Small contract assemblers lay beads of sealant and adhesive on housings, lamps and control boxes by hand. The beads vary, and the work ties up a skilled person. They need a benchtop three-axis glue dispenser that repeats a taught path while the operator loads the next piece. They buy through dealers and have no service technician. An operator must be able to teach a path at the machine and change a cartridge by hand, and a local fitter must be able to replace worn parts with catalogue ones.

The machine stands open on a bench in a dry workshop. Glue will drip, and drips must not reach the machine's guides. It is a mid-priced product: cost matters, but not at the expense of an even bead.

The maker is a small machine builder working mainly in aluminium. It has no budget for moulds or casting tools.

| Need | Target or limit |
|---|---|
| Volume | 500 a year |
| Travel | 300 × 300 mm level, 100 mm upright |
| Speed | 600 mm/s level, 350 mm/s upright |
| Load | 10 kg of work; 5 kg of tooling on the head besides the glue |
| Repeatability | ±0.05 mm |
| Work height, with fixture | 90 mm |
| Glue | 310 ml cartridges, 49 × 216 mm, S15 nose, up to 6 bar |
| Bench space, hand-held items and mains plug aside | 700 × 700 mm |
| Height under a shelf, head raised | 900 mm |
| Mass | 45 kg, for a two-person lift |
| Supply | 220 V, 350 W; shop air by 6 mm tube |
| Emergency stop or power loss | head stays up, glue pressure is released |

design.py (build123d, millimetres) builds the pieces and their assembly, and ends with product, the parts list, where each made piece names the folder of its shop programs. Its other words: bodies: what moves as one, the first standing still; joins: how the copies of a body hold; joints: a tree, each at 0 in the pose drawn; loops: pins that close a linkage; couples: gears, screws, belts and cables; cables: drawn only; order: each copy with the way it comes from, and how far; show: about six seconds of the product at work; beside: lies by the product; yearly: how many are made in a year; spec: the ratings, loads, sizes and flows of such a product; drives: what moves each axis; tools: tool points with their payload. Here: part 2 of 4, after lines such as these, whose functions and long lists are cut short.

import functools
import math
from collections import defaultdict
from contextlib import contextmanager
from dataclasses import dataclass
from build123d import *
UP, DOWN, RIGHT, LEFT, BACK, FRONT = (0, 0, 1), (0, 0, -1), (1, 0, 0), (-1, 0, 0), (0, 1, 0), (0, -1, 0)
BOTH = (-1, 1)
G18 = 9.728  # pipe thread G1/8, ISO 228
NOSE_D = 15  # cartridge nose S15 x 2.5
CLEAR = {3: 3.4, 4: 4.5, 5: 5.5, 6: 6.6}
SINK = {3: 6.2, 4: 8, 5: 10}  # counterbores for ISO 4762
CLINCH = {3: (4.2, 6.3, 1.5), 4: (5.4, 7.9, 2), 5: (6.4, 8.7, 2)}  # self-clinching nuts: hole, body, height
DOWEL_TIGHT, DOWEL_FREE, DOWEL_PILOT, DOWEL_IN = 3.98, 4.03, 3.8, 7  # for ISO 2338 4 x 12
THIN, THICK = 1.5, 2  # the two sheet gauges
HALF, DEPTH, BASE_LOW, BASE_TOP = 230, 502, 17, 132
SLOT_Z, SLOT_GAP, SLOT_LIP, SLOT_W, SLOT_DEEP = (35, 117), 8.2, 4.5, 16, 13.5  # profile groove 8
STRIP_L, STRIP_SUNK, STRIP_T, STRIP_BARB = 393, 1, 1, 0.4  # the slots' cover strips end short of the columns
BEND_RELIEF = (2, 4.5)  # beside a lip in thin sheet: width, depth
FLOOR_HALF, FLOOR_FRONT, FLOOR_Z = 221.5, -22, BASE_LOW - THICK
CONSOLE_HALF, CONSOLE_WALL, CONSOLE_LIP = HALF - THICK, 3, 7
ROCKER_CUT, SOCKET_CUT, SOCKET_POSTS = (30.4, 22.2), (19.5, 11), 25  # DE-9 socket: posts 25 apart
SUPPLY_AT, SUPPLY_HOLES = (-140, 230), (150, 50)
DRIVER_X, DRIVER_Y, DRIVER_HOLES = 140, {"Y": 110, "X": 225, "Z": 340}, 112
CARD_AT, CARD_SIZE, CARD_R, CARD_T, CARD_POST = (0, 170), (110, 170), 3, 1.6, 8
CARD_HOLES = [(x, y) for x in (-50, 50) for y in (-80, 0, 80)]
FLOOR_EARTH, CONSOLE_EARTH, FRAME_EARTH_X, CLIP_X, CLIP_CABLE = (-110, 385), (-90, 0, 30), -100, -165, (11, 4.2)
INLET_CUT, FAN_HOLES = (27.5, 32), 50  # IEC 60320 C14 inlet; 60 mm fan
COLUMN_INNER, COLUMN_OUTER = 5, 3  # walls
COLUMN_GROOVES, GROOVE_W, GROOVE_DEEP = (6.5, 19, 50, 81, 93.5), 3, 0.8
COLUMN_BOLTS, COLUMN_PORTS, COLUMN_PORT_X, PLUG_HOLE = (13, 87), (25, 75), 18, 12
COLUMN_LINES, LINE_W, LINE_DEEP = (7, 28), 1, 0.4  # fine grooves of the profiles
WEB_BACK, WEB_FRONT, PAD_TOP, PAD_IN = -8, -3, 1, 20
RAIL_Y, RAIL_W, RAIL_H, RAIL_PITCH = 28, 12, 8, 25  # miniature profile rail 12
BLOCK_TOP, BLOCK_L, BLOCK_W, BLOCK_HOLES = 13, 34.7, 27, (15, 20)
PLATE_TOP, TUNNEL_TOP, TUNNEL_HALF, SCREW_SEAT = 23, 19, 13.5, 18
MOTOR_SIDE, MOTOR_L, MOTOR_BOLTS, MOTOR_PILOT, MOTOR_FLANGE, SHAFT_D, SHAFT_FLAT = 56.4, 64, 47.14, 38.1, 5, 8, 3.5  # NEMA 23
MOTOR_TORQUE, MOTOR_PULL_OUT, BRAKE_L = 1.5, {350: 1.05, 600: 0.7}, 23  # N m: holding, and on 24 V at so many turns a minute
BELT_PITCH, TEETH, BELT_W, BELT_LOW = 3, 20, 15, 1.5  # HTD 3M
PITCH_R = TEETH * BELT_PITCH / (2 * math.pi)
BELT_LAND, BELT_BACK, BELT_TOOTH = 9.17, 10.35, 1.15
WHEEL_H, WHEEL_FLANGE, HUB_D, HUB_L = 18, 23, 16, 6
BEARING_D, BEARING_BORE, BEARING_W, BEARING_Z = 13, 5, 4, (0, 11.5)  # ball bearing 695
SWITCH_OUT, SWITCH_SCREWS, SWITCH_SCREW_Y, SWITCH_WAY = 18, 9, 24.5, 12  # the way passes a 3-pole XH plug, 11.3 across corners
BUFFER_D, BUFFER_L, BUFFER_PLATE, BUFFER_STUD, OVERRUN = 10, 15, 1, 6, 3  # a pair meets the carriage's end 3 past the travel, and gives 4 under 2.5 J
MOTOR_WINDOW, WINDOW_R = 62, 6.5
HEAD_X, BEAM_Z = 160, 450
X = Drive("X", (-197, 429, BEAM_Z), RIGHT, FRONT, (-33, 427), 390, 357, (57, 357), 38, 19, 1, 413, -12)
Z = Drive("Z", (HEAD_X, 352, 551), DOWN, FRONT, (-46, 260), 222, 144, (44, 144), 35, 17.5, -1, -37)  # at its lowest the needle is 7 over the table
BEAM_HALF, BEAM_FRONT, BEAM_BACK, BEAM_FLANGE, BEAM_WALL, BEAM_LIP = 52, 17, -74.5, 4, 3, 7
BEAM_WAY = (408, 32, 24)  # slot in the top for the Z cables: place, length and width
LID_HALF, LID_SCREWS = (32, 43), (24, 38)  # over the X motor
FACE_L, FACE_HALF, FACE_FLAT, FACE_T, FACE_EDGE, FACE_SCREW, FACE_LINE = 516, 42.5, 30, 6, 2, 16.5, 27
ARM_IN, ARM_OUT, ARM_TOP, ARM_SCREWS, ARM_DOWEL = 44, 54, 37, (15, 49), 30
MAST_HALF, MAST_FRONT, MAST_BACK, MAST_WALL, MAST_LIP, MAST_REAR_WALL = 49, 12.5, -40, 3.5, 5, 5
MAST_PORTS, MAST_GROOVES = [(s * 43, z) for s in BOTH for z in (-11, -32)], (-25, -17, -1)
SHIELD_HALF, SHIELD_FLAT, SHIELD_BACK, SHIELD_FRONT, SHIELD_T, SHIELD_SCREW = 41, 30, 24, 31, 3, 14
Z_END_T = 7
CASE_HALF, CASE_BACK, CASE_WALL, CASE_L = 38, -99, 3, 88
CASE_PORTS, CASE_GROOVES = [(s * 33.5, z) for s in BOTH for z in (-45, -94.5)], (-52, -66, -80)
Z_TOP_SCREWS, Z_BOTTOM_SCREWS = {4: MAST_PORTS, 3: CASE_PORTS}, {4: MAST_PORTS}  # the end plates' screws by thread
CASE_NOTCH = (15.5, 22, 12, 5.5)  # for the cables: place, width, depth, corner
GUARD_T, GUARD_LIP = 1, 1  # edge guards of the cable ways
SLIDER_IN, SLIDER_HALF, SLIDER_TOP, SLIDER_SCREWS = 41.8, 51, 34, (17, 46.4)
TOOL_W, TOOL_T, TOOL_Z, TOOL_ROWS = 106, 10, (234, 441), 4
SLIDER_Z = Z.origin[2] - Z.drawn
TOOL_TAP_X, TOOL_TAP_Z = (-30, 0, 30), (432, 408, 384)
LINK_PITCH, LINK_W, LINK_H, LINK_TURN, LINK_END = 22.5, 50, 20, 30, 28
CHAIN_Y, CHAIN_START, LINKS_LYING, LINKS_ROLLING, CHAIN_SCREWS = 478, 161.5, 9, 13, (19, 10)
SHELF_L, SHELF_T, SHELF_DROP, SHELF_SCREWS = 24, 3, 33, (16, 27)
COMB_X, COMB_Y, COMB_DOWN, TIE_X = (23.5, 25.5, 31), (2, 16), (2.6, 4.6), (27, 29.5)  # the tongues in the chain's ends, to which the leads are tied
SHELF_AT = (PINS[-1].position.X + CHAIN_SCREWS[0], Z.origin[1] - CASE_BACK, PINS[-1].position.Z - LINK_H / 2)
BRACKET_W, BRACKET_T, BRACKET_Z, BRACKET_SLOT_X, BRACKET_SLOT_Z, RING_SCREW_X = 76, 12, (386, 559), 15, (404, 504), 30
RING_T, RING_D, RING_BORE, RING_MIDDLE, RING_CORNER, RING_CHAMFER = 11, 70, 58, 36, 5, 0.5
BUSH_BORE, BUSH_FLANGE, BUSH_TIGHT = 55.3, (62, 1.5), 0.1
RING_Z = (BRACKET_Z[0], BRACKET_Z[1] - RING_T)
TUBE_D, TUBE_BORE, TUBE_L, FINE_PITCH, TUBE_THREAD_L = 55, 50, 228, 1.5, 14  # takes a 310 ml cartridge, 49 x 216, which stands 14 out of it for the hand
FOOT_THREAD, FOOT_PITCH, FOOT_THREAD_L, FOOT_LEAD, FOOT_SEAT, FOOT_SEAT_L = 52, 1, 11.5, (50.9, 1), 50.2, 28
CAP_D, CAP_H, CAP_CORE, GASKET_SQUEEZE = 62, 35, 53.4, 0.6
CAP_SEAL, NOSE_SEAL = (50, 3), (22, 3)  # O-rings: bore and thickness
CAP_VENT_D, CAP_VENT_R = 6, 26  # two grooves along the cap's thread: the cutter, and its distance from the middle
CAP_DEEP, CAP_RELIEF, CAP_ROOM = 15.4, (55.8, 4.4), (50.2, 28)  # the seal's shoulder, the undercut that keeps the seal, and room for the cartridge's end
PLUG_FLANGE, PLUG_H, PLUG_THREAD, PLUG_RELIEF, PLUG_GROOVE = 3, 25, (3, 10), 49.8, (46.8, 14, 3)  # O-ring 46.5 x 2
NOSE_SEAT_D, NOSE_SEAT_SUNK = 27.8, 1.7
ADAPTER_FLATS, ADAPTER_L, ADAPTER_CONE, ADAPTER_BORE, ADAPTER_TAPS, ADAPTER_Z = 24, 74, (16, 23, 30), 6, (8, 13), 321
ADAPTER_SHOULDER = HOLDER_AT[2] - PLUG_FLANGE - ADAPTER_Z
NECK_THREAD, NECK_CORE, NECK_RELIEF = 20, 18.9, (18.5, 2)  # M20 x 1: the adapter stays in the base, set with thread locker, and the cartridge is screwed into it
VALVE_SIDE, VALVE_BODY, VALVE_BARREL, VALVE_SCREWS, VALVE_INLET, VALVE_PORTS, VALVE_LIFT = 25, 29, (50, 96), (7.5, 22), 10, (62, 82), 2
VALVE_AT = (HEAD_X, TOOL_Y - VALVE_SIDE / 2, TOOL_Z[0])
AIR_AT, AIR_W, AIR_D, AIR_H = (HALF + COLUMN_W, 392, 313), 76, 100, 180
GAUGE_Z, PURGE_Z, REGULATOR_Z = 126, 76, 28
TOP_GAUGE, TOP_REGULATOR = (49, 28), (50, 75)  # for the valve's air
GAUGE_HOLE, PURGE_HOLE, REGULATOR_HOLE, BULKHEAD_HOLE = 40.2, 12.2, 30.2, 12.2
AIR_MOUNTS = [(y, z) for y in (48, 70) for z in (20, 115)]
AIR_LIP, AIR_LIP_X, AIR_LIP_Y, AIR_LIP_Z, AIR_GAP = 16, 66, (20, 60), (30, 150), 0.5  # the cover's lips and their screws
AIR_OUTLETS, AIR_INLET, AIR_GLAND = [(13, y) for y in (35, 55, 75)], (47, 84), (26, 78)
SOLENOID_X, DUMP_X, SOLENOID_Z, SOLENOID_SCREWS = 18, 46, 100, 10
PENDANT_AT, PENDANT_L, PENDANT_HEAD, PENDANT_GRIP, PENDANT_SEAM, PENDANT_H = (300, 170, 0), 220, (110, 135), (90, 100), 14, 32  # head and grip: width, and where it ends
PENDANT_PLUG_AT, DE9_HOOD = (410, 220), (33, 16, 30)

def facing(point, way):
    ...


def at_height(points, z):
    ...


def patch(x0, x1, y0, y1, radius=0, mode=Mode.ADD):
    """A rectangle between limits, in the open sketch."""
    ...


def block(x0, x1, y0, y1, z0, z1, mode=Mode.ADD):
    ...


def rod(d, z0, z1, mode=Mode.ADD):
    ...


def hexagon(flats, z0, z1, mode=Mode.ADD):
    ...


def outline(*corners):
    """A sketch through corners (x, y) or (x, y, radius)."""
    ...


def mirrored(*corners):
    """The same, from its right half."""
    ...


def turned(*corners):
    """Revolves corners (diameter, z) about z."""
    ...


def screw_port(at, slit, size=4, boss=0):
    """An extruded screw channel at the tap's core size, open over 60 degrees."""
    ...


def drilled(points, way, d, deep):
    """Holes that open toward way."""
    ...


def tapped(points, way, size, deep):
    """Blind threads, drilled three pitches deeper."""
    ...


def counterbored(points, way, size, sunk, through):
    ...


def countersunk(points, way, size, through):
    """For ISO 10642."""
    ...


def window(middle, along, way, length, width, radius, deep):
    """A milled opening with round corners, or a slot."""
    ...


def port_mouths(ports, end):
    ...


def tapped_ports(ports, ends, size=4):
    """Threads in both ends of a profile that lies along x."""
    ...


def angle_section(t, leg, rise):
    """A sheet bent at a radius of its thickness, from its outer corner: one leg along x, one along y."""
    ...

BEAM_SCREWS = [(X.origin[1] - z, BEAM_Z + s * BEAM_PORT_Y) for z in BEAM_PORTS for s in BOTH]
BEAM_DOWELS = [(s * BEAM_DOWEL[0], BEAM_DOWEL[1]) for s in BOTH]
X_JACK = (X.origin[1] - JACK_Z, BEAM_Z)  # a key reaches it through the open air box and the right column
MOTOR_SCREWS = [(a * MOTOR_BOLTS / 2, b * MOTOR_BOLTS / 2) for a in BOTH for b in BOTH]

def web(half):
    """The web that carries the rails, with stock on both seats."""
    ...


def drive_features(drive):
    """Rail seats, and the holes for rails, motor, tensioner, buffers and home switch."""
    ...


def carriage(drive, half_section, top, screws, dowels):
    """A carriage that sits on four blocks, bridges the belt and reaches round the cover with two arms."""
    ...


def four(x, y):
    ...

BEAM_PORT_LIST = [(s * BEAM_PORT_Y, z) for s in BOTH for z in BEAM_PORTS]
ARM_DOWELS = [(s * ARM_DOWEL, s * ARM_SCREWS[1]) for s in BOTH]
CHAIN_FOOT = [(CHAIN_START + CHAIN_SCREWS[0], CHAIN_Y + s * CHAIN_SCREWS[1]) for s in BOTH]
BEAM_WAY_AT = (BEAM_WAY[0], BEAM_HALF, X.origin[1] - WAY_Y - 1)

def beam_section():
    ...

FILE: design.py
def make_x_beam():
    with BuildPart() as beam:
        extrude(beam_section(), X.ends[1] - X.ends[0], RIGHT)
        drive_features(X)
        tapped_ports(BEAM_PORT_LIST, X.ends)
        for end, way in zip(X.ends, (LEFT, RIGHT)):
            drilled(port_mouths(BEAM_DOWELS, end), way, DOWEL_TIGHT, DOWEL_IN + 2)
        window((0, 0, BEAM_BACK), RIGHT, DOWN, MOTOR_WINDOW - 2, MOTOR_WINDOW, WINDOW_R, BEAM_WALL)
        drilled([(x, y, BEAM_BACK) for x, y in four(*LID_SCREWS)], DOWN, 3, 2 * BEAM_WALL)
        window(BEAM_WAY_AT, RIGHT, BACK, *BEAM_WAY[1:], WINDOW_R, BEAM_FLANGE)
        drilled([(x - X.origin[0], BEAM_HALF, X.origin[1] - y) for x, y in CHAIN_FOOT], BACK, 4, BEAM_FLANGE)
    return beam.part


def make_x_motor_lid():
    with BuildPart() as lid:
        with BuildSketch():
            RectangleRounded(2 * LID_HALF[0], 2 * LID_HALF[1], 3)
            with Locations(*four(*LID_SCREWS)):
                Circle(CLEAR[3] / 2, mode=Mode.SUBTRACT)
        extrude(amount=THIN)
    return lid.part


FACE_SCREWS = four(HALF + COLUMN_PORT_X, FACE_SCREW)


def face_section():
    with BuildSketch(Plane.YZ.offset(-FACE_L / 2)) as section:
        add(mirrored((FACE_HALF, 0), (FACE_HALF, FACE_EDGE, 0.5), (FACE_FLAT, FACE_T)))
        patch(-10, 10, 0, FACE_T / 2, mode=Mode.SUBTRACT)
        with Locations(*[(s * FACE_LINE, FACE_T) for s in BOTH]):
            Rectangle(LINE_W, 2 * LINE_DEEP, mode=Mode.SUBTRACT)
    return section.sketch


def make_x_cover():
    with BuildPart() as cover:
        extrude(face_section(), FACE_L, RIGHT)
        drilled([(x, y, FACE_T) for x, y in FACE_SCREWS], UP, CLEAR[4], FACE_T)
    return cover.part


ARM_SECTION = [(ARM_IN, BLOCK_TOP), (ARM_IN, BEAM_FRONT + 1), (ARM_OUT, BEAM_FRONT + 1), (ARM_OUT, ARM_TOP), (ARM_IN, ARM_TOP), (ARM_IN, PLATE_TOP)]


def make_x_carriage():
    return carriage(X, ARM_SECTION, ARM_TOP, four(*ARM_SCREWS), ARM_DOWELS)


# ---------------------------------------------------------------- Z unit

MAST_SCREWS = [(Z.origin[2] - BEAM_Z - y, x) for x, y in four(*ARM_SCREWS)]
MAST_WINDOW = ((-5, 0, MAST_BACK), MOTOR_WINDOW + 10, MOTOR_WINDOW)  # for the motor and the switch's lead
SLIDER_DOWELS = [(0, s * SLIDER_SCREWS[1]) for s in BOTH]
SHIELD_ENDS = (Z.ends[0] - Z_END_T, Z.ends[1] + Z_END_T)
SHIELD_SCREWS = [(x, s * SHIELD_SCREW) for x in (Z.ends[0] - Z_END_T / 2, Z.ends[1] + Z_END_T / 2) for s in BOTH]
CASE_ENDS = (Z.ends[0], Z.ends[0] + CASE_L)
SHELF_HOLES = [(Z.origin[2] - SHELF_AT[2] + down, SHELF_AT[0] - HEAD_X, CASE_BACK) for down in SHELF_SCREWS]


def mast_section():
    inner = MAST_HALF - MAST_WALL
    with BuildSketch(Plane.YZ.offset(Z.ends[0])) as section:
        add(mirrored((MAST_HALF, MAST_BACK, 1), (MAST_HALF, MAST_FRONT), (MAST_HALF - MAST_LIP, MAST_FRONT), (MAST_HALF - MAST_LIP, WEB_BACK)))
        patch(-inner, inner, MAST_BACK + MAST_REAR_WALL, WEB_BACK, 1, Mode.SUBTRACT)
        web(inner)
        for y, z in MAST_PORTS:
            screw_port((y, z), 90 + math.copysign(135 if z > -20 else 45, y), boss=4)
        with Locations(*[(s * MAST_HALF, z) for s in BOTH for z in MAST_GROOVES]):
            Rectangle(2 * GROOVE_DEEP, GROOVE_W, mode=Mode.SUBTRACT)
    return section.sketch


def make_z_housing():
    with BuildPart() as housing:
        extrude(mast_section(), Z.ends[1] - Z.ends[0], RIGHT)
        drive_features(Z)
        tapped_ports(MAST_PORTS, Z.ends)
        window(MAST_WINDOW[0], RIGHT, DOWN, *MAST_WINDOW[1:], WINDOW_R, MAST_REAR_WALL)
        drilled([(x, y, MAST_BACK) for x, y in MAST_SCREWS], DOWN, CLEAR[4], MAST_REAR_WALL)
        drilled([(x, y, 0) for x, y in MAST_SCREWS], UP, SINK[4], -WEB_BACK)  # the screws and their key pass the web here
        drilled([(Z.origin[2] - BEAM_Z - y, x, MAST_BACK) for x, y in ARM_DOWELS], DOWN, DOWEL_FREE, MAST_REAR_WALL)
    return housing.part


def shield_section():
    inside = SHIELD_FRONT - SHIELD_T
    with BuildSketch(Plane.YZ.offset(SHIELD_ENDS[0])) as section:
        add(mirrored((SHIELD_FLAT, SHIELD_FRONT), (SHIELD_HALF, inside, 1), (SHIELD_HALF, SHIELD_BACK), (SHIELD_HALF - SHIELD_T, SHIELD_BACK), (SHIELD_HALF - SHIELD_T, inside - 2), (SHIELD_FLAT, inside)))
    return section.sketch


def make_z_cover():
    with BuildPart() as cover:
        extrude(shield_section(), SHIELD_ENDS[1] - SHIELD_ENDS[0], RIGHT)
        drilled([(x, y, SHIELD_FRONT) for x, y in SHIELD_SCREWS], UP, CLEAR[3], SHIELD_T)
    return cover.part


def z_end_plate(half_outline, fixings):
    """Drawn with its outer face up; its tongue carries the cover."""
    tongue = SHIELD_FRONT - SHIELD_T
    with BuildPart() as plate:
        with BuildSketch():
            add(mirrored(*half_outline, (SHIELD_FLAT - 1, half_outline[-1][1], 3.5), (SHIELD_FLAT - 1, tongue, 1)))
        extrude(amount=Z_END_T)
        for size, ports in fixings.items():
            countersunk(at_height(ports, Z_END_T), UP, size, Z_END_T)
        tapped([(s * SHIELD_SCREW, tongue, Z_END_T / 2) for s in BOTH], BACK, 3, 8)
    return plate.part


def make_z_top_plate():
    return z_end_plate([(CASE_HALF, CASE_BACK, 1), (CASE_HALF, MAST_BACK, 3.5), (MAST_HALF, MAST_BACK, 1), (MAST_HALF, PLATE_TOP, 1)], Z_TOP_SCREWS)


def make_z_bottom_plate():
    return z_end_plate([(MAST_HALF, MAST_BACK, 1), (MAST_HALF, MAST_FRONT, 1), (SHIELD_HALF, MAST_FRONT, 3.5), (SHIELD_HALF, PLATE_TOP, 1)], Z_BOTTOM_SCREWS)


def case_section():
    inner = CASE_HALF - CASE_WALL
    with BuildSketch(Plane.YZ.offset(CASE_ENDS[0])) as section:
        add(mirrored((CASE_HALF, CASE_BACK, 1), (CASE_HALF, MAST_BACK), (inner, MAST_BACK), (inner, CASE_BACK + CASE_WALL)))
        for y, z in CASE_PORTS:
            screw_port((y, z), 90 + math.copysign(90 if z > -50 else 45, y), 3, boss=3.1)
        with Locations(*[(s * CASE_HALF, z) for s in BOTH for z in CASE_GROOVES]):
            Rectangle(2 * GROOVE_DEEP, 2 * GROOVE_W, mode=Mode.SUBTRACT)
    return section.sketch


def make_z_motor_box():
    with BuildPart() as box:
        extrude(case_section(), CASE_L, RIGHT)
        tapped_ports(CASE_PORTS, CASE_ENDS, 3)
        window((CASE_ENDS[0], CASE_NOTCH[0], CASE_BACK), RIGHT, DOWN, 2 * CASE_NOTCH[2], CASE_NOTCH[1], CASE_NOTCH[3], CASE_WALL)
        drilled(SHELF_HOLES, DOWN, 3, CASE_WALL)
    return box.part


def make_z_motor_lid():
    with BuildPart() as lid:
        with BuildSketch():
            patch(-CASE_HALF, CASE_HALF, CASE_BACK, MAST_BACK, 1)
            with Locations(*CASE_PORTS):
                Circle(CLEAR[3] / 2, mode=Mode.SUBTRACT)
        extrude(amount=THIN)
    return lid.part


SHELF_OUT = CHAIN_Y + LINK_W / 2 - SHELF_AT[1]
SHELF_BOLTS = [(0, CHAIN_Y - SHELF_AT[1] + s * CHAIN_SCREWS[1], 0) for s in BOTH]


def make_chain_bracket():
    with BuildPart() as bracket:
        with BuildSketch(Plane((0, 0, 0), BACK, LEFT)):
            add(angle_section(SHELF_T, SHELF_OUT, SHELF_DROP))
        extrude(amount=SHELF_L / 2, both=True)
        drilled(SHELF_BOLTS, UP, CLEAR[4], SHELF_T)
        drilled([(0, 0, -down) for down in SHELF_SCREWS], FRONT, CLEAR[3], SHELF_T)
    return bracket.part


SLIDER_SECTION = [(SLIDER_HALF, BLOCK_TOP), (SLIDER_HALF, SLIDER_TOP), (SLIDER_IN, SLIDER_TOP), (SLIDER_IN, PLATE_TOP)]


def make_z_slider():
    return carriage(Z, SLIDER_SECTION, SLIDER_TOP, four(*SLIDER_SCREWS), SLIDER_DOWELS)


# ---------------------------------------------------------------- Head


def make_tool_plate():
    """Drawn with its face up; the two lower rows of counterbores are spare."""
    rows = [SLIDER_Z + SLIDER_SCREWS[0] * (1 - 2 * k) for k in range(TOOL_ROWS)]
    with BuildPart() as plate:
        with BuildSketch():
            patch(-TOOL_W / 2, TOOL_W / 2, *TOOL_Z, 3)
        extrude(amount=-TOOL_T)
        counterbored([(s * SLIDER_SCREWS[1], z, 0) for s in BOTH for z in rows], UP, 4, 4.5, TOOL_T)
        drilled([(x, SLIDER_Z, 0) for _, x in SLIDER_DOWELS], UP, DOWEL_FREE, TOOL_T)
        drilled([(x, z, 0) for x in TOOL_TAP_X for z in TOOL_TAP_Z], UP, 5, TOOL_T)
        drilled([(s * VALVE_SCREWS[0], VALVE_AT[2] + VALVE_SCREWS[1], 0) for s in BOTH], UP, 4, TOOL_T)
    return plate.part


RING_SCREWS = [(s * RING_SCREW_X, z + RING_T / 2) for s in BOTH for z in RING_Z]
BRACKET_SLOTS = [((s * BRACKET_SLOT_X, sum(BRACKET_SLOT_Z) / 2, BRACKET_T), BRACKET_SLOT_Z[1] - BRACKET_SLOT_Z[0] + CLEAR[5]) for s in BOTH]


def make_holder_bracket():
    with BuildPart() as bracket:
        with BuildSketch():
            patch(-BRACKET_W / 2, BRACKET_W / 2, *BRACKET_Z, 1)
        extrude(amount=BRACKET_T)
        for middle, length in BRACKET_SLOTS:
            window(middle, BACK, UP, length, CLEAR[5], CLEAR[5] / 2, BRACKET_T)
        counterbored([(x, z, 0) for x, z in RING_SCREWS], DOWN, 4, 4.5, BRACKET_T)
    return bracket.part


def make_holder_ring():
    front = RING_MIDDLE - RING_D
    with BuildPart() as ring:
        with BuildSketch():
            add(mirrored((BRACKET_W / 2, front, RING_CORNER), (BRACKET_W / 2, RING_MIDDLE)))
            Circle(RING_BORE / 2, mode=Mode.SUBTRACT)
        extrude(amount=RING_T)
        chamfer([edge for edge in ring.edges().filter_by(GeomType.CIRCLE) if edge.radius > RING_CORNER + 1], RING_CHAMFER)
        tapped([(s * RING_SCREW_X, RING_MIDDLE, RING_T / 2) for s in BOTH], BACK, 4, 11)
        drilled([(0, front, RING_T / 2)], FRONT, 5, 10)
    return ring.part


def make_ring_bush():
    """It keeps the ring from scratching the tube; its flange, and the clamp screw that passes through it, keep it in."""
    (flange, high), sleeve = BUSH_FLANGE, RING_BORE + BUSH_TIGHT
    with BuildPart() as bush:
        turned((BUSH_BORE, -RING_T), (sleeve - 0.6, -RING_T), (sleeve, 0.6 - RING_T), (sleeve, 0), (flange, 0), (flange, high), (BUSH_BORE, high))
        drilled([(0, -sleeve / 2, -RING_T / 2)], FRONT, CLEAR[5], 3)
    return bush.part


def make_holder_tube():
    with BuildPart() as tube:
        turned((FOOT_THREAD, 0), (TUBE_D, 0), (TUBE_D, TUBE_L - 0.5), (TUBE_D - 1, TUBE_L), (TUBE_BORE, TUBE_L), (TUBE_BORE, FOOT_SEAT_L), (FOOT_SEAT, FOOT_SEAT_L),
               (FOOT_SEAT, FOOT_THREAD_L + FOOT_LEAD[1]), (FOOT_LEAD[0], FOOT_THREAD_L), (FOOT_THREAD, FOOT_THREAD_L))
    return tube.part


def make_holder_cap():
    # Its outside is knurled; the knurl's pattern is left out
    (relief_d, relief_l), (room_d, room_l) = CAP_RELIEF, CAP_ROOM
    with BuildPart() as cap:
        turned((TUBE_D, 0), (CAP_D - 1, 0), (CAP_D, 0.5), (CAP_D, CAP_H - 1), (CAP_D - 2, CAP_H), (G18, CAP_H), (G18, room_l), (room_d, room_l), (room_d, CAP_DEEP + 0.3), (room_d + 0.6, CAP_DEEP),
               (relief_d, CAP_DEEP), (relief_d, CAP_DEEP - relief_l), (TUBE_D, CAP_DEEP - relief_l))
        drilled([(s * CAP_VENT_R, 0, 0) for s in BOTH], DOWN, CAP_VENT_D, CAP_DEEP - CAP_SEAL[1])  # they let the air out once the seal lifts
    return cap.part


PLUG_SPIGOT, NOSE_SEAT = FOOT_SEAT - 0.1, (NOSE_SEAT_D, PLUG_H - NOSE_SEAT_SUNK)


def make_holder_base():
    root, low, width = PLUG_GROOVE
    with BuildPart() as base:
        turned((NECK_THREAD, -PLUG_FLANGE), (TUBE_D - 2, -PLUG_FLANGE), (TUBE_D, 1 - PLUG_FLANGE), (TUBE_D, 0), (PLUG_RELIEF, 0), (PLUG_RELIEF, PLUG_THREAD[0]), (FOOT_THREAD, PLUG_THREAD[0]),
               (FOOT_THREAD, PLUG_THREAD[1] - 1), (PLUG_SPIGOT, PLUG_THREAD[1]), (PLUG_SPIGOT, low), (root, low), (root, low + width), (PLUG_SPIGOT, low + width),
               (PLUG_SPIGOT, PLUG_H - 0.5), (PLUG_SPIGOT - 1, PLUG_H), (NOSE_SEAT[0], PLUG_H), NOSE_SEAT, (NECK_THREAD, NOSE_SEAT[1]))
    return base.part


def make_outlet_adapter():
    (tip, wide, cone), (relief_d, relief_l) = ADAPTER_CONE, NECK_RELIEF
    with BuildPart() as adapter:
        turned((0, 0), (tip, 0), (wide, cone), (relief_d, cone), (relief_d, ADAPTER_SHOULDER + relief_l), (NECK_THREAD, ADAPTER_SHOULDER + relief_l),
               (NECK_THREAD, ADAPTER_L - 0.6), (NECK_THREAD - 1.2, ADAPTER_L), (0, ADAPTER_L))
        hexagon(ADAPTER_FLATS, cone, ADAPTER_SHOULDER)
        rod(ADAPTER_BORE, 0, ADAPTER_L, Mode.SUBTRACT)
        tapped([(0, 0, 0)], DOWN, G18, ADAPTER_TAPS[0])
        tapped([(0, 0, ADAPTER_L)], UP, NOSE_D, ADAPTER_TAPS[1])
    return adapter.part


# ---------------------------------------------------------------- Air box

AIR_REACH = AIR_W - THIN  # the tray's four walls end under the cover
AIR_CORNER = BEND_RELIEF[1]
AIR_COVER_SCREWS = [([(AIR_LIP_X, y, 0) for y in AIR_LIP_Y], DOWN), ([(AIR_LIP_X, AIR_D, z) for z in AIR_LIP_Z], BACK)]
AIR_HEADS = [(y - AIR_AT[1], z - AIR_AT[2]) for y, z in BEAM_SCREWS + [X_JACK] if z <= BEAM_Z and y < AIR_AT[1] + AIR_D]  # room for the beam's screw heads, and for the jack's key
AIR_FRONT_HOLES = [(GAUGE_Z, GAUGE_HOLE), (PURGE_Z, PURGE_HOLE), (REGULATOR_Z, REGULATOR_HOLE)]
SOLENOID_HOLES = [(x, AIR_D, SOLENOID_Z + s * SOLENOID_SCREWS) for x in (SOLENOID_X, DUMP_X) for s in BOTH]


def channel_section(legs, low, high):
    """Thin sheet bent twice: its back on x = 0, both legs along x."""
    t = THIN
    return outline((legs, low), (legs, low + t), (t, low + t, t), (t, high - t, t), (legs, high - t), (legs, high), (0, high, 2 * t), (0, low, 2 * t))


def make_air_box():
    """A tray, open toward the outer side. It carries every part of the air circuit, so that it is piped on the bench."""
    with BuildPart() as box:
        with BuildSketch(Plane.XY.offset(AIR_CORNER)):
            add(channel_section(AIR_REACH, 0, AIR_D))
        extrude(amount=AIR_H - 2 * AIR_CORNER)
        with BuildSketch(Plane.XZ.offset(AIR_CORNER - AIR_D)):
            add(channel_section(AIR_REACH, 0, AIR_H))
        extrude(amount=AIR_D - 2 * AIR_CORNER)
        for y in (0, AIR_D - THIN):  # beyond their bends the walls widen, and close the corners
            block(AIR_CORNER, AIR_REACH, y, y + THIN, 0, AIR_H)
        for z in (0, AIR_H - THIN):
            block(AIR_CORNER, AIR_REACH, THIN + AIR_GAP, AIR_D - THIN - AIR_GAP, z, z + THIN)
        for y, z in ((AIR_D - THIN, AIR_H), (THIN, THIN)):  # room for the cover's two bends
            block(AIR_REACH - THIN, AIR_REACH, y, AIR_D, 0, z, Mode.SUBTRACT)
        for points, way in AIR_COVER_SCREWS:
            drilled(points, way, CLINCH[3][0], THIN)
        drilled([(0, y, z) for y, z in AIR_MOUNTS], LEFT, CLEAR[3], THIN)
        drilled([(0, y, z) for y, z in AIR_HEADS], LEFT, 9, THIN)
        drilled(SOLENOID_HOLES, BACK, CLEAR[3], THIN)
        for z, d in AIR_FRONT_HOLES:
            drilled([(AIR_W / 2, 0, z)], FRONT, d, THIN)
        for points, d in ((AIR_OUTLETS, BULKHEAD_HOLE), ([TOP_GAUGE], GAUGE_HOLE), ([TOP_REGULATOR], REGULATOR_HOLE)):
            drilled(at_height(points, AIR_H), UP, d, THIN)
        drilled(at_height([AIR_INLET, AIR_GLAND], 0), DOWN, BULKHEAD_HOLE, THIN)
    return box.part


def make_air_box_cover():
    """The plain outer side, with a lip under the tray and one behind it. Nothing is fixed to it."""
    with BuildPart() as cover:
        with BuildSketch(Plane((AIR_W, AIR_CORNER, -THIN), LEFT, BACK)):
            add(angle_section(THIN, AIR_LIP, 2 * AIR_CORNER))
        extrude(amount=AIR_D - 2 * AIR_CORNER)
        with BuildSketch(Plane((AIR_W, AIR_D + THIN, AIR_CORNER), LEFT, UP)):
            add(angle_section(THIN, AIR_LIP, 2 * AIR_CORNER))
        extrude(amount=AIR_H - 2 * AIR_CORNER)
        block(AIR_REACH, AIR_W, 0, AIR_D - 2 * THIN, 2 * THIN, AIR_H)
        for points, way in AIR_COVER_SCREWS:
            drilled([Vector(at) + Vector(way) * THIN for at in points], way, CLEAR[3], THIN)
    return cover.part


def make_motion_card():
    # Drawn bare: its plugs, and the sockets for its two relays, are left out
    with BuildPart() as card:
        with BuildSketch():
            RectangleRounded(*CARD_SIZE, CARD_R)
            with Locations(*CARD_HOLES):
                Circle(3.2 / 2, mode=Mode.SUBTRACT)
        extrude(amount=CARD_T)
    return card.part


# ---------------------------------------------------------------- Bought: fasteners

CAP_HEADS = {3: (5.5, 2.5), 4: (7, 3), 5: (8.5, 4), 6: (10, 5)}  # head diameter, key
BUTTON_HEADS = {3: (5.7, 1.65, 2), 4: (7.6, 2.2, 2.5), 5: (9.5, 2.75, 3)}  # diameter, height, key
SCREW_KINDS = {"Cap screw": "ISO4762", "Button screw": "ISO7380", "Countersunk screw": "ISO10642"}


def screw_size(name):
    kind, size = name.rsplit(" M", 1)
    return kind, *map(int, size.split("x"))


@functools.cache
def make_screw(name):
    kind, d, length = screw_size(name)
    shank = [(0, -length), (0.76 * d, -length), (d, 0.12 * d - length)]
    with BuildPart() as screw:
        if kind == "Cap screw":
            head, key = CAP_HEADS[d]
            turned(*shank, (d, 0), (head, 0), (head, 0.9 * d), (0.9 * head, d), (0, d))
            hexagon(key, 0.45 * d, d, Mode.SUBTRACT)
        elif kind == "Button screw":
            head, high, key = BUTTON_HEADS[d]
            turned(*shank, (d, 0), (head, 0), (head, 0.15 * high), (0.9 * head, 0.4 * high), (0.45 * head, high), (0, high))
            hexagon(key, 0.3 * high, high, Mode.SUBTRACT)
        else:
            turned(*shank, (d, -0.62 * d), (2.24 * d, 0), (0, 0))
            hexagon(BUTTON_HEADS[d][2], -0.44 * d, 0, Mode.SUBTRACT)
    return screw.part


def ring(outside, bore, z0, z1):
    with BuildPart() as part:
        rod(outside, z0, z1)
        rod(bore, z0, z1, Mode.SUBTRACT)
    return part.part


def panel_nut(flats, thread, high):
    """It bears on z = 0 from below."""
    with BuildPart() as nut:
        hexagon(flats, -high, 0)
        rod(thread, -high, 0, Mode.SUBTRACT)
    return nut.part


def make_o_ring(bore=46.5, thick=2):
    with BuildPart() as seal:
        Torus((bore + thick) / 2, thick / 2)
    return seal.part


def make_set_screw():
    with BuildPart() as screw:
        turned((0, -4), (2.3, -4), (3, -3.65), (3, 0), (0, 0))
        hexagon(1.5, -1.5, 0, Mode.SUBTRACT)
    return screw.part


def make_dowel():
    with BuildPart() as dowel:
        turned((0, 0), (3.2, 0), (4, 0.4), (4, 11.6), (3.2, 12), (0, 12))
    return dowel.part


def make_clinch_nut(d):
    shank, body, high = CLINCH[d]
    with BuildPart() as nut:
        turned((d, -0.9), (shank, -0.9), (shank, 0), (body, 0), (body, high), (d, high))
    return nut.part


def make_lock_nut():
    with BuildPart() as nut:
        hexagon(7, 0, 3.2)
        turned((0, 3.2), (6.6, 3.2), (6.6, 4.2), (5.6, 5), (0, 5))
        rod(4, 0, 5, Mode.SUBTRACT)
    return nut.part


def make_cable_clip():
    """Drawn closed, about its screw."""
    reach, middle = CLIP_CABLE
    with BuildPart() as clip:
        with BuildSketch(Plane.XZ):
            patch(-reach, 5, 0, 2.4)
            with Locations((-reach, middle)):
                Circle(middle)
                Circle(3, mode=Mode.SUBTRACT)
        extrude(amount=5, both=True)
        rod(4.4, 0, 3, Mode.SUBTRACT)
    return clip.part


def make_slot_nut():
    with BuildPart() as nut:
        with BuildSketch(Plane.YZ.offset(-8)):
            add(mirrored((4.35, -6.4), (6.75, -4), (6.75, 0), (3.9, 0), (3.9, 1.2)))
        extrude(amount=22)
        rod(6, -7, 2, Mode.SUBTRACT)
    return nut.part


def make_slot_strip():
    """Drawn with the side's face on z = 0; its barbs catch behind the slot's lips."""
    half, top = SLOT_GAP / 2, -STRIP_SUNK
    with BuildPart() as strip:
        with BuildSketch(Plane.YZ):
            add(mirrored((half, top), (half, -SLOT_LIP), (half + STRIP_BARB, -SLOT_LIP), (half - 0.4, -SLOT_LIP - 2), (half - STRIP_T, -SLOT_LIP - 2), (half - STRIP_T, top - STRIP_T)))
        extrude(amount=STRIP_L)
    return strip.part


def make_clinch_stud():
    with BuildPart() as stud:
        turned((0, 0), (4, 0), (4, 9.5), (3.1, 10), (0, 10))
    return stud.part


def make_lead_bush():
    """It is slit, and goes round the lead once the plug has passed."""
    with BuildPart() as bush:
        add(ring(SWITCH_WAY + 0.3, 3.2, WEB_BACK, 0))
        block(0, SWITCH_WAY, -0.1, 0.1, WEB_BACK, 0, Mode.SUBTRACT)
    return bush.part


def edge_guard(length, width, radius, wall, open_end=False):
    """Strip from the roll, laid round an opening whose outer face lies on z = 0; open_end: a notch, which is the half toward +x."""
    with BuildPart() as guard:
        for z0, z1, out in ((0, GUARD_T, GUARD_LIP), (-wall, 0, 0), (-wall - GUARD_T, -wall, GUARD_LIP)):
            with BuildSketch(Plane.XY.offset(z0)):
                RectangleRounded(length + 2 * out, width + 2 * out, radius + out)
                RectangleRounded(length - 2 * GUARD_T, width - 2 * GUARD_T, radius - GUARD_T, mode=Mode.SUBTRACT)
            extrude(amount=z1 - z0)
        if open_end:
            split(bisect_by=Plane.YZ)
    return guard.part

def make_cable_tie():
    """Round a tongue of a chain's end, and the three leads on it."""
    (y0, y1), low = COMB_Y, -COMB_DOWN[1]
    with BuildPart() as tie:
        with BuildSketch(Plane.YZ.offset(TIE_X[0])):
            patch(-y1 - 1.5, 0.5 - y0 + 1, low - 1, 3.5, 1.5)
            patch(-y1 - 0.5, 0.5 - y0, low, 2.5, 0.5, Mode.SUBTRACT)
        extrude(amount=TIE_X[1] - TIE_X[0])
        block(TIE_X[0] - 1, TIE_X[1] + 1, -y1, 4.5 - y1, 3, 7)
    return tie.part


def make_hole_plug():
    with BuildPart() as plug:
        turned((0, 1.5), (15.5, 1.5, 1), (15.5, 0), (11.9, 0), (11.9, -COLUMN_OUTER), (12.7, -COLUMN_OUTER - 0.6), (10.9, -9.5), (9.7, -9.5), (9.7, 0), (0, 0))
        with Locations((0, 0, -5.2)), PolarLocations(6, 4):
            Box(6, 1.5, 8.7, mode=Mode.SUBTRACT)
    return plug.part


def make_foot():
    with BuildPart() as foot:
        turned((5.3, 0), (30, 0), (25, -FLOOR_Z, 1.5), (11, -FLOOR_Z), (11, -4.2), (5.3, -4.2))
    return foot.part


def make_ring_terminal():
    with BuildPart() as terminal:
        rod(8, 0, 0.8)
        block(-2, 2, 0, 9, 0, 0.8)
        block(-2.5, 2.5, 8, 17, 0, 5)
        rod(4.3, 0, 1, Mode.SUBTRACT)
    return terminal.part


# ---------------------------------------------------------------- Bought: drives


def rail_section(play):
    w, waist = RAIL_W / 2 + play, RAIL_W / 2 - 1 + play
    return mirrored((w, -play), (w, 3.6), (waist, 4.6), (waist, 5.4), (w, 6.4), (w, RAIL_H + play))


def make_rail(drive):
    with BuildPart() as rail:
        with BuildSketch(Plane.YZ):
            add(rail_section(0))
        extrude(amount=drive.rail_length / 2, both=True)
        holes = [(x - drive.rail_middle, 0, RAIL_H) for x in drive.rail_holes]
        drilled(holes, UP, 3.5, RAIL_H)
        drilled(holes, UP, 6, 4.5)
    return rail.part


@functools.cache
def make_guide_block():
    with BuildPart() as guide:
        block(-10.85, 10.85, -BLOCK_W / 2, BLOCK_W / 2, 3, BLOCK_TOP)
        block(-BLOCK_L / 2, BLOCK_L / 2, 0.4 - BLOCK_W / 2, BLOCK_W / 2 - 0.4, 3, BLOCK_TOP - 0.5)  # end caps with their wipers
        with BuildSketch(Plane.YZ):
            add(rail_section(0.05))
        extrude(amount=BLOCK_L, both=True, mode=Mode.SUBTRACT)
        drilled([(x, y, BLOCK_TOP) for x, y in four(BLOCK_HOLES[0] / 2, BLOCK_HOLES[1] / 2)], UP, 3, 3.5)
    return guide.part


def make_buffer():
    """It stands on z = 0 with its plate, to which it is bonded."""
    with BuildPart() as buffer:
        turned((0, BUFFER_PLATE), (BUFFER_D, BUFFER_PLATE), (BUFFER_D, BUFFER_L, 0.8), (0, BUFFER_L))
    return buffer.part


def make_buffer_stud():
    with BuildPart() as stud:
        turned((0, -BUFFER_STUD), (3.1, -BUFFER_STUD), (4, 0.5 - BUFFER_STUD), (4, 0), (BUFFER_D, 0), (BUFFER_D, BUFFER_PLATE), (0, BUFFER_PLATE))
    return stud.part


def motor_slice(z0, z1):
    """A length of the motor's body, relieved at the corners for the screws."""
    with BuildSketch(Plane.XY.offset(z0)) as sketch:
        Rectangle(MOTOR_SIDE, MOTOR_SIDE)
        with PolarLocations(MOTOR_BOLTS / math.sqrt(2) + 10, 4, 45):
            SlotCenterToCenter(20, 9.6, mode=Mode.SUBTRACT)
        with PolarLocations(MOTOR_BOLTS / math.sqrt(2) + 10, 4, 45):
            Rectangle(20, 20, mode=Mode.SUBTRACT)
    extrude(sketch.sketch, z1 - z0, UP)


def make_motor_caps():
    with BuildPart() as caps:
        with BuildSketch():
            RectangleRounded(MOTOR_SIDE, MOTOR_SIDE, 4)
        extrude(amount=-MOTOR_FLANGE)
        turned((0, 0), (MOTOR_PILOT, 0), (MOTOR_PILOT, 1.2), (MOTOR_PILOT - 0.8, 1.6), (0, 1.6))
        drilled([(x, y, 0) for x, y in MOTOR_SCREWS], UP, 5.1, MOTOR_FLANGE)
        motor_slice(-MOTOR_L, 12 - MOTOR_L)
        rod(SHAFT_D + 0.1, -MOTOR_L, 2, Mode.SUBTRACT)
    return caps.part


def make_motor_stator():
    with BuildPart() as stator:
        motor_slice(12 - MOTOR_L, -MOTOR_FLANGE)
        rod(30.4, -MOTOR_L, 0, Mode.SUBTRACT)
    return stator.part


def make_motor_rotor(tail=0):
    with BuildPart() as rotor:
        turned((0, 1 - MOTOR_L - tail), (SHAFT_D, 1 - MOTOR_L - tail), (SHAFT_D, 12.2 - MOTOR_L), (30, 12.2 - MOTOR_L), (30, -MOTOR_FLANGE - 0.2), (SHAFT_D, -MOTOR_FLANGE - 0.2),
               (SHAFT_D, 20.5), (SHAFT_D - 1, 21), (0, 21))
        block(SHAFT_FLAT, SHAFT_D, -SHAFT_D, SHAFT_D, 2, 21, Mode.SUBTRACT)
        if tail:
            rod(42, -MOTOR_L - 5.1, -MOTOR_L - 0.1)  # the brake's friction disc
    return rotor.part


def make_brake():
    with BuildPart() as brake:
        top, low = -MOTOR_L, -MOTOR_L - BRAKE_L
        turned((0, low), (56, low, 2), (56, top), (44, top), (44, top - 5.15), (SHAFT_D + 0.4, top - 5.15), (SHAFT_D + 0.4, low + 6), (0, low + 6))
    return brake.part


def toothed_wheel():
    """Twenty teeth between two flanges."""
    with BuildSketch() as teeth:
        Circle(BELT_LAND)
        with PolarLocations(BELT_LAND, TEETH, 180 / TEETH):
            Polygon((0.2, 1.15), (-1.3, 0.65), (-1.3, -0.65), (0.2, -1.15), align=None, mode=Mode.SUBTRACT)
    extrude(teeth.sketch, WHEEL_H, UP)
    rod(WHEEL_FLANGE, 0, 1)
    rod(WHEEL_FLANGE, WHEEL_H - 1, WHEEL_H)


SET_SCREWS = [(RIGHT, SHAFT_FLAT), (BACK, SHAFT_D / 2)]  # way, and where the tip bears


def make_pulley():
    with BuildPart() as pulley:
        toothed_wheel()
        rod(HUB_D, -HUB_L, 0)
        rod(SHAFT_D + 0.02, -HUB_L, WHEEL_H, Mode.SUBTRACT)
        for way, tip in SET_SCREWS:
            drilled([Vector(way) * HUB_D / 2 - (0, 0, HUB_L / 2)], way, 3, HUB_D / 2)
    return pulley.part


def make_idler():
    with BuildPart() as idler:
        toothed_wheel()
        rod(BEARING_D - 2, 0, WHEEL_H, Mode.SUBTRACT)
        for z0, z1 in ((0, BEARING_W), (BEARING_Z[1], WHEEL_H)):
            rod(BEARING_D - 0.01, z0, z1, Mode.SUBTRACT)  # N7 seats for 695 bearings
    return idler.part


def make_belt(drive):
    # Cut from the roll, its two ends butt in the middle of the anchor; drawn as one closed loop
    run, wrap = drive.idler, math.pi * PITCH_R

    def point(s, radius):
        side, s = (1, s) if s < run + wrap else (-1, s - run - wrap)
        turn = max(s - run, 0) / PITCH_R
        return run / 2 + side * (min(s, run) - run / 2 + radius * math.sin(turn)), side * radius * math.cos(turn)

    tooth = [(-0.95, BELT_LAND + 0.03), (-0.5, BELT_LAND - BELT_TOOTH), (0.5, BELT_LAND - BELT_TOOTH), (0.95, BELT_LAND + 0.03)]
    inside = [point((k + 0.5) * BELT_PITCH + s, radius) for k in range(2 * run // BELT_PITCH + TEETH) for s, radius in tooth]
    with BuildPart() as belt:
        with BuildSketch(Plane.XY.offset(BELT_LOW)):
            SlotCenterPoint((run / 2, 0), (run, 0), 2 * BELT_BACK)
            Polygon(*reversed(inside), align=None, mode=Mode.SUBTRACT)
        extrude(amount=BELT_W)
    return belt.part


def make_home_switch():
    with BuildPart() as switch:
        block(-12, 12, -6, 6.5, 0, 2.5)
        block(-3.5, 3.5, -6, 6.5, 0, 17)
        block(-3.5, 3.5, -6, 1.5, 7.5, 12.5, Mode.SUBTRACT)
        drilled([(s * SWITCH_SCREWS, RAIL_Y - SWITCH_SCREW_Y, 2.5) for s in BOTH], UP, 3.2, 2.5)
    return switch.part


def link_cheeks(outer, x0, x1, pin):
    """Both side plates of one half of a link: the inner ones carry the pins, the outer ones the eyes."""
    for s in BOTH:
        y0 = LINK_W / 2 - (2.4 if outer else 4.9)
        with BuildSketch(Plane.XZ.offset(s * y0)) as cheek:
            patch(x0, x1, -LINK_H / 2, LINK_H / 2)
            with Locations((pin, 0)):
                Circle(LINK_H / 2)
                if outer:
                    Circle(3.15, mode=Mode.SUBTRACT)
        extrude(cheek.sketch, 2.4, (0, -s, 0))
        if not outer:
            with Locations(facing((pin, s * y0, 0), (0, s, 0))):
                rod(6, 0, 4.7)


def link_web(x0, x1, clear_of):
    for s in BOTH:
        block(x0, x1, s * (LINK_W / 2 - 5.1), s * LINK_W / 2, -LINK_H / 2, LINK_H / 2)
    for pin, y0, y1 in clear_of:
        for s in BOTH:
            drilled([(pin, s * y1, 0)], (0, s, 0), LINK_H + 0.4, y1 - y0)


LINK_EYE_ROOM, LINK_PIN_ROOM = (LINK_W / 2 - 2.5, LINK_W / 2), (LINK_W / 2 - 5.1, LINK_W / 2 - 2.4)


@functools.cache
def make_chain_link():
    with BuildPart() as link:
        link_web(9, LINK_PITCH - 9, [(0, *LINK_EYE_ROOM), (LINK_PITCH, *LINK_PIN_ROOM)])
        link_cheeks(False, 0, 10, 0)
        link_cheeks(True, LINK_PITCH - 10, LINK_PITCH, LINK_PITCH)
        bar = LINK_W / 2 - 5.1
        block(0.7, LINK_PITCH - 0.7, -bar, bar, LINK_H / 2 - 2, LINK_H / 2)
        block(4, LINK_PITCH - 4, -bar, bar, -LINK_H / 2, 2 - LINK_H / 2)
    return link.part


def chain_end(s):
    """s: -1 the fixed end, 1 the moving one. It is open above its two screws."""
    with BuildPart() as end:
        link_web(s * 10.5, s * LINK_END, [])
        link_cheeks(s < 0, 0, s * 11, 0)
        block(s * 10.5, s * LINK_END, -LINK_W / 2, LINK_W / 2, -s * LINK_H / 2, -s * (LINK_H / 2 - 2))
        drilled([(s * CHAIN_SCREWS[0], k * CHAIN_SCREWS[1], -s * LINK_H / 2) for k in BOTH], (0, 0, -s), CLEAR[4], 2)
        for k in BOTH:
            block(s * COMB_X[0], s * COMB_X[1], k * COMB_Y[0], k * COMB_Y[1], -s * LINK_H / 2, -s * COMB_DOWN[1])
            block(s * COMB_X[0], s * COMB_X[2], k * COMB_Y[0], k * COMB_Y[1], -s * COMB_DOWN[1], -s * COMB_DOWN[0])
    return end.part


# ---------------------------------------------------------------- Bought: electrics


def tabs(points, z0, z1, width):
    for x, y in points:
        block(x - 0.4, x + 0.4, y - width / 2, y + width / 2, z0, z1)


def make_button():
    with BuildPart() as button:
        turned((0, 2.3), (14.5, 2.3), (14.5, 1.4), (15.5, 1.4), (15.5, 2), (20.4, 2), (22, 1.2), (22, 0), (19, 0), (19, -16), (17, -16), (17, -30), (0, -30))
        tabs([(x, 0) for x in (-4.75, 0, 4.75)], -37, -30, 2.8)
    return button.part


def make_stop_body():
    with BuildPart() as body:
        turned((0, -9.5), (16, -9.5), (16, 0), (20, 0), (20, 5, 1.2), (0, 5))
        block(-5.5, 5.5, -5.5, 5.5, -28, -9.5)
        tabs(four(3, 3), -34, -28, 2.8)
    return body.part


def make_stop_head():
    with BuildPart() as head:
        turned((0, 5), (13, 5), (13, 9), (32, 9, 1.5), (32, 21, 5), (0, 21))
        with BuildSketch(Plane.XY.offset(21)):  # the three arrows: twist to release
            for angle in (0, 120, 240):
                SlotArc(CenterArc((0, 0), 8, angle, 70), 1.4)
        extrude(amount=-0.5, mode=Mode.SUBTRACT)
    return head.part


def make_rocker_housing():
    length, width = ROCKER_CUT
    with BuildPart() as housing:
        with BuildSketch():
            RectangleRounded(32, 25, 1)
        extrude(amount=2.2)
        with BuildSketch():
            RectangleRounded(length - 0.2, width - 0.2, 1.8)
        extrude(amount=-17)
        with BuildSketch(Plane.XZ):  # the two catches
            add(mirrored((length / 2 - 0.2, -CONSOLE_WALL), (length / 2 + 0.5, -CONSOLE_WALL - 0.2), (length / 2 - 0.2, -11)))
        extrude(amount=5, both=True)
        block(-12.5, 12.5, -9.5, 9.5, -2, 2.2, Mode.SUBTRACT)
        tabs([(x, s * 5.5) for x in (0, 10) for s in BOTH], -26, -17, 6.3)
    return housing.part


def make_rocker():
    with BuildPart() as rocker:
        with BuildSketch(Plane.XZ):
            add(outline((-12.3, -2), (12.3, -2), (12.3, 6), (0, 2.8), (-12.3, 2.6)))
        extrude(amount=9.3, both=True)
    return rocker.part


def d_shape(wide, high):
    return mirrored((wide / 2 - high * 0.18, -high / 2, 2), (wide / 2, high / 2, 2))


def make_socket_shell():
    with BuildPart() as shell:
        with BuildSketch():
            RectangleRounded(31, 12.5, 1)
        extrude(amount=1)
        extrude(d_shape(17.4, 8), 6, UP)
        extrude(d_shape(19, 10.6), 9, DOWN)
        extrude(d_shape(16.4, 7), 6, UP, mode=Mode.SUBTRACT)
        drilled([(s * SOCKET_POSTS / 2, 0, 1) for s in BOTH], UP, 3.2, 1)
    return shell.part


def make_socket_insert():
    with BuildPart() as insert:
        extrude(d_shape(16.4, 7), 6.3, UP)
        drilled([((k - 2) * 2.77, 1.42, 6.3) for k in range(5)] + [((k - 1.5) * 2.77, -1.42, 6.3) for k in range(4)], UP, 1.1, 5)
    return insert.part


def make_socket_post():
    with BuildPart() as post:
        hexagon(4.75, 0, 5)
        rod(3, -6, 0)
        rod(2.3, 1, 5, Mode.SUBTRACT)
    return post.part


def make_inlet():
    wide, high = INLET_CUT
    with BuildPart() as inlet:
        with BuildSketch():
            RectangleRounded(31, 36, 2)
        extrude(amount=3)
        with BuildSketch():
            RectangleRounded(wide - 0.3, high - 0.3, 2.3)
        extrude(amount=-24)
        with BuildSketch(Plane.XZ):
            add(mirrored((wide / 2 - 0.3, -THICK - 0.2), (wide / 2 + 0.6, -THICK - 0.2), (wide / 2 - 0.3, -9)))
        extrude(amount=4, both=True)
        with BuildSketch(Plane.XY.offset(3)):
            add(mirrored((12.3, -3.3), (12.3, 8.3), (7.3, 13.3)))
        extrude(amount=-16.5, mode=Mode.SUBTRACT)
        pins = [(-7, 3), (7, 3), (0, 7)]
        tabs(pins, -14, 1, 4)
        tabs(pins, -32, -24, 6.3)
        block(-12, 12, -14, -6.5, 2, 3, Mode.SUBTRACT)  # the fuse drawer
    return inlet.part


def make_supply():
    with BuildPart() as supply:
        block(-107.5, 107.5, -57.5, 57.5, 0, 30)
        block(90.5, 107.5, -56, 56, 16, 30, Mode.SUBTRACT)
        with Locations((99, 0, 16)), GridLocations(0, 9.5, 1, 10):  # barriers between the nine terminals
            Box(14, 1.2, 16)
        rod(60, 28, 30, Mode.SUBTRACT)
        rod(28, 28, 30)
        with Locations((58, 0, 30)), GridLocations(6, 0, 8, 1):
            Box(3, 80, 3, mode=Mode.SUBTRACT)
        drilled([(x, y, 0) for x, y in four(SUPPLY_HOLES[0] / 2, SUPPLY_HOLES[1] / 2)], DOWN, 4, 4.5)
    return supply.part


def make_driver():
    with BuildPart() as driver:
        block(-59, 59, -37.5, 37.5, 0, 4)
        block(-50, 50, -37.5, 30, 4, 34)
        with Locations((0, -20, 34)), GridLocations(0, 6, 1, 5):
            Box(100, 3, 8, mode=Mode.SUBTRACT)
        drilled([(s * DRIVER_HOLES / 2, 0, 4) for s in BOTH], UP, CLEAR[4], 4)
    return driver.part


DRIVER_PLUGS = {"step": (-32, 24), "power": (0, 12), "motor": (28, 22)}  # place along the driver, width


def make_driver_plugs():
    with BuildPart() as plugs:
        for x, wide in DRIVER_PLUGS.values():
            block(x - wide / 2, x + wide / 2, 30, 42, 12, 26)
    return plugs.part


def make_fan_frame():
    with BuildPart() as frame:
        with BuildSketch():
            RectangleRounded(60, 60, 4)
            Circle(28.5, mode=Mode.SUBTRACT)
            with GridLocations(FAN_HOLES, FAN_HOLES, 2, 2):
                Circle(2.15, mode=Mode.SUBTRACT)
        extrude(amount=25)
        rod(31, 0, 3)
        with Locations((0, 0, 1.5)), PolarLocations(22, 3):
            Box(15, 3, 3)
    return frame.part


def make_fan_rotor():
    with BuildPart() as rotor:
        rod(31, 3, 24)
        with Locations((0, 0, 14)), PolarLocations(20.5, 7):
            Box(13, 20, 1, rotation=(50, 0, 0))
    return rotor.part


def make_gland():
    with BuildPart() as gland:
        hexagon(15, 0, 5)
        turned((0, -8), (12, -8), (12, 9), (15, 9), (15, 20, 4), (0, 20))
        rod(5, -8, 20, Mode.SUBTRACT)
    return gland.part


def make_purge_button():
    with BuildPart() as button:
        turned((0, 22), (15, 22, 3), (15, 12), (11, 12), (11, 4), (17, 4, 1), (17, 0), (12, 0), (12, -10), (10, -10), (10, -18), (0, -18))
        tabs([(-2.5, 0), (2.5, 0)], -23, -18, 2.2)
    return button.part


LEAD_PLUGS = {"Motor plug": (9.6, 9.6, 5), "Brake plug": (5.7, 7.3, 3), "Switch plug": (5.7, 9.8, 3)}  # width, height, lead
LEAD_PLUG_L, CONTACTS_L = 20, 6


def make_lead_plug(name):
    # Plug and socket are drawn latched together, as one piece
    wide, high, lead = LEAD_PLUGS[name]
    with BuildPart() as pair:
        block(-wide / 2, wide / 2, -high / 2, high / 2, -LEAD_PLUG_L / 2, 3)
        block(0.7 - wide / 2, wide / 2 - 0.7, 0.7 - high / 2, high / 2 - 0.7, 3, LEAD_PLUG_L / 2)
        block(-1, 1, high / 2 - 0.7, high / 2, 3, 7)  # key and latch
        rod(lead, -LEAD_PLUG_L / 2, -CONTACTS_L / 2, Mode.SUBTRACT)
        rod(lead, CONTACTS_L / 2, LEAD_PLUG_L / 2, Mode.SUBTRACT)
    return pair.part


def pendant_outline():
    (head, neck), (grip, waist) = PENDANT_HEAD, PENDANT_GRIP
    return mirrored((grip / 2, 0, 14), (grip / 2, waist, 60), (head / 2, neck, 30), (head / 2, PENDANT_L, 18))


PENDANT_SCREEN = (0, 175, 72, 54)  # middle and size
PENDANT_KEYS = [((0, 44), (14, 11), (5, 5)), ((0, 95), (14, 13), (5, 3)), ((0, 132), (18, 0), (4, 1))]  # each field's middle, pitch and count


def make_pendant_back():
    with BuildPart() as back:
        extrude(pendant_outline(), PENDANT_SEAM, UP)
        fillet(back.edges().group_by(Axis.Z)[0], 6)
    return back.part


def make_pendant():
    x, y, wide, high = PENDANT_SCREEN
    with BuildPart() as front:
        extrude(Plane.XY.offset(PENDANT_SEAM) * pendant_outline(), PENDANT_H - PENDANT_SEAM, UP)
        fillet(front.edges().group_by(Axis.Z)[-1], 6)
        window((x, y, PENDANT_H), RIGHT, UP, wide, high, 2, 1.5)
    return front.part


def make_pendant_screen():
    x, y, wide, high = PENDANT_SCREEN
    with BuildPart() as screen:
        with BuildSketch(Plane.XY.offset(PENDANT_H - 1.5)), Locations((x, y)):
            RectangleRounded(wide, high, 2)
        extrude(amount=1)
    return screen.part


def make_pendant_keys():
    with BuildPart() as keys:
        with BuildSketch(Plane.XY.offset(PENDANT_H)):
            patch(-37, 37, 14, 140, 3)
        extrude(amount=0.5)
        with BuildSketch(Plane.XY.offset(PENDANT_H + 0.5)):
            for middle, pitch, count in PENDANT_KEYS:
                with Locations(middle), GridLocations(*pitch, *count):
                    RectangleRounded(11, 8, 1.5)
        extrude(amount=1)
    return keys.part


def make_pendant_plug():
    """A moulded DE-9 hood with two thumb screws; it mates on z = 0."""
    wide, high, length = DE9_HOOD
    with BuildPart() as hood:
        with BuildSketch(Plane.XZ):
            add(mirrored((wide / 2, 0), (wide / 2, 12), (8, 16), (8, length, 3)))
        extrude(amount=high / 2, both=True)
        turned((0, length), (10, length), (7, length + 14), (0, length + 14))
        with GridLocations(SOCKET_POSTS, 0, 2, 1):
            rod(6, 12, length + 4)
    return hood.part


# ---------------------------------------------------------------- Bought: air and glue


def push_in(points, way, length=8):
    """Collars for 4 mm tube, standing on a face."""
    with Locations(*[facing(point, way) for point in points]):
        rod(9, 0, length)
        rod(4.1, 1, length, Mode.SUBTRACT)


def make_gauge():
    with BuildPart() as gauge:
        turned((0, 2), (37, 2), (37, 7), (44, 7, 2), (44, 0), (40, 0), (40, -22), (0, -22))
        rod(2, 2, 4)  # the pointer's arbor
        push_in([(0, 0, -22)], DOWN)
    return gauge.part


def make_gauge_dial():
    with BuildPart() as dial:
        rod(37, 2, 3)
        rod(3, 2, 3, Mode.SUBTRACT)
        with Locations((0, 0, 3)), PolarLocations(15, 11, -45, 270, endpoint=True):
            Box(4, 0.7, 1, mode=Mode.SUBTRACT)
    return dial.part


def make_gauge_pointer():
    with BuildPart() as pointer:
        with BuildSketch(Plane.XY.offset(3)):
            Circle(2)
            Polygon((-1, -4), (1, -4), (0.2, 13), (-0.2, 13), rotation=30, align=None)
            Circle(1, mode=Mode.SUBTRACT)
        extrude(amount=1)
    return pointer.part


REGULATOR_PORTS = {"in": (-11, -8), "out": (11, -8), "gauge": (0, 9)}


def make_regulator():
    """Its shoulder bears on the panel from behind."""
    with BuildPart() as regulator:
        with BuildSketch(Plane.XY.offset(-THIN)):
            RectangleRounded(36, 36, 4)
        extrude(amount=-24)
        rod(30, -THIN, 14)
        rod(10, 14, 24)  # the adjusting spindle
        push_in([(x, y, -THIN - 24) for x, y in REGULATOR_PORTS.values()], DOWN, 6)
    return regulator.part


def make_regulator_knob():
    with BuildPart() as knob:
        turned((0, 24), (10, 24), (10, 14), (29, 14), (27, 44, 3), (0, 44))
        with Locations((0, 0, 34)), PolarLocations(15, 12):
            Cylinder(2, 22, mode=Mode.SUBTRACT)
    return knob.part


def make_regulator_nut():
    with BuildPart() as nut:
        turned((30, 0), (38, 0), (38, 14, 2), (30, 14))
        with Locations((0, 0, 7)), PolarLocations(20, 12):
            Cylinder(2, 14, mode=Mode.SUBTRACT)
    return nut.part


SOLENOID_PORTS = {"supply": -16, "A": 0, "B": 16}


def make_solenoid_body(ports=3):
    """With two ports, the third place holds the exhaust's silencer."""
    places = [(-6, y, 15) for y in SOLENOID_PORTS.values()]
    with BuildPart() as body:
        block(-13.5, 13.5, -25, 25, 0, 15)
        push_in(places[:ports], UP, 6)
        for at in places[ports:]:
            with Locations(at):
                hexagon(8, 0, 4)
        drilled([(0, s * SOLENOID_SCREWS, 0) for s in BOTH], DOWN, 3, 6)
    return body.part


def make_solenoid_coil():
    with BuildPart() as coil:
        block(-11, 11, -53, -25, 0, 15)
    return coil.part


INLET_FORK = 5


def make_bulkhead():
    with BuildPart() as fitting:
        hexagon(14, 0, 4)
        turned((4.1, -14), (12, -14), (12, 4), (10, 4), (10, 12), (4.1, 12))
    return fitting.part


def make_air_inlet():
    """A Y piece for the wall: 6 mm tube outside, two 4 mm tubes inside."""
    with BuildPart() as fitting:
        rod(12, -16, 0)
        block(-10, 10, -7, 7, 0, 10)
        push_in([(s * INLET_FORK, 0, 10) for s in BOTH], UP)
        rod(6.1, -16, 4, Mode.SUBTRACT)
        block(-INLET_FORK - 1, INLET_FORK + 1, -1, 1, 3, 11.5, Mode.SUBTRACT)
    return fitting.part


def make_cap_fitting():
    with BuildPart() as fitting:
        hexagon(13, 0, 14.5)
        turned((0, -6), (G18, -6), (G18, 0), (7, 0), (7, 17.5), (12, 17.5), (12, 19.5), (0, 19.5))
        rod(3, -6, 20, Mode.SUBTRACT)
        rod(4.1, 4, 20, Mode.SUBTRACT)
    return fitting.part


def make_hose_fitting():
    with BuildPart() as fitting:
        rod(G18, -6, 8)
        hexagon(14, 0, 4)
        hexagon(15, 6, 15)
        rod(5, -6, 15, Mode.SUBTRACT)
    return fitting.part
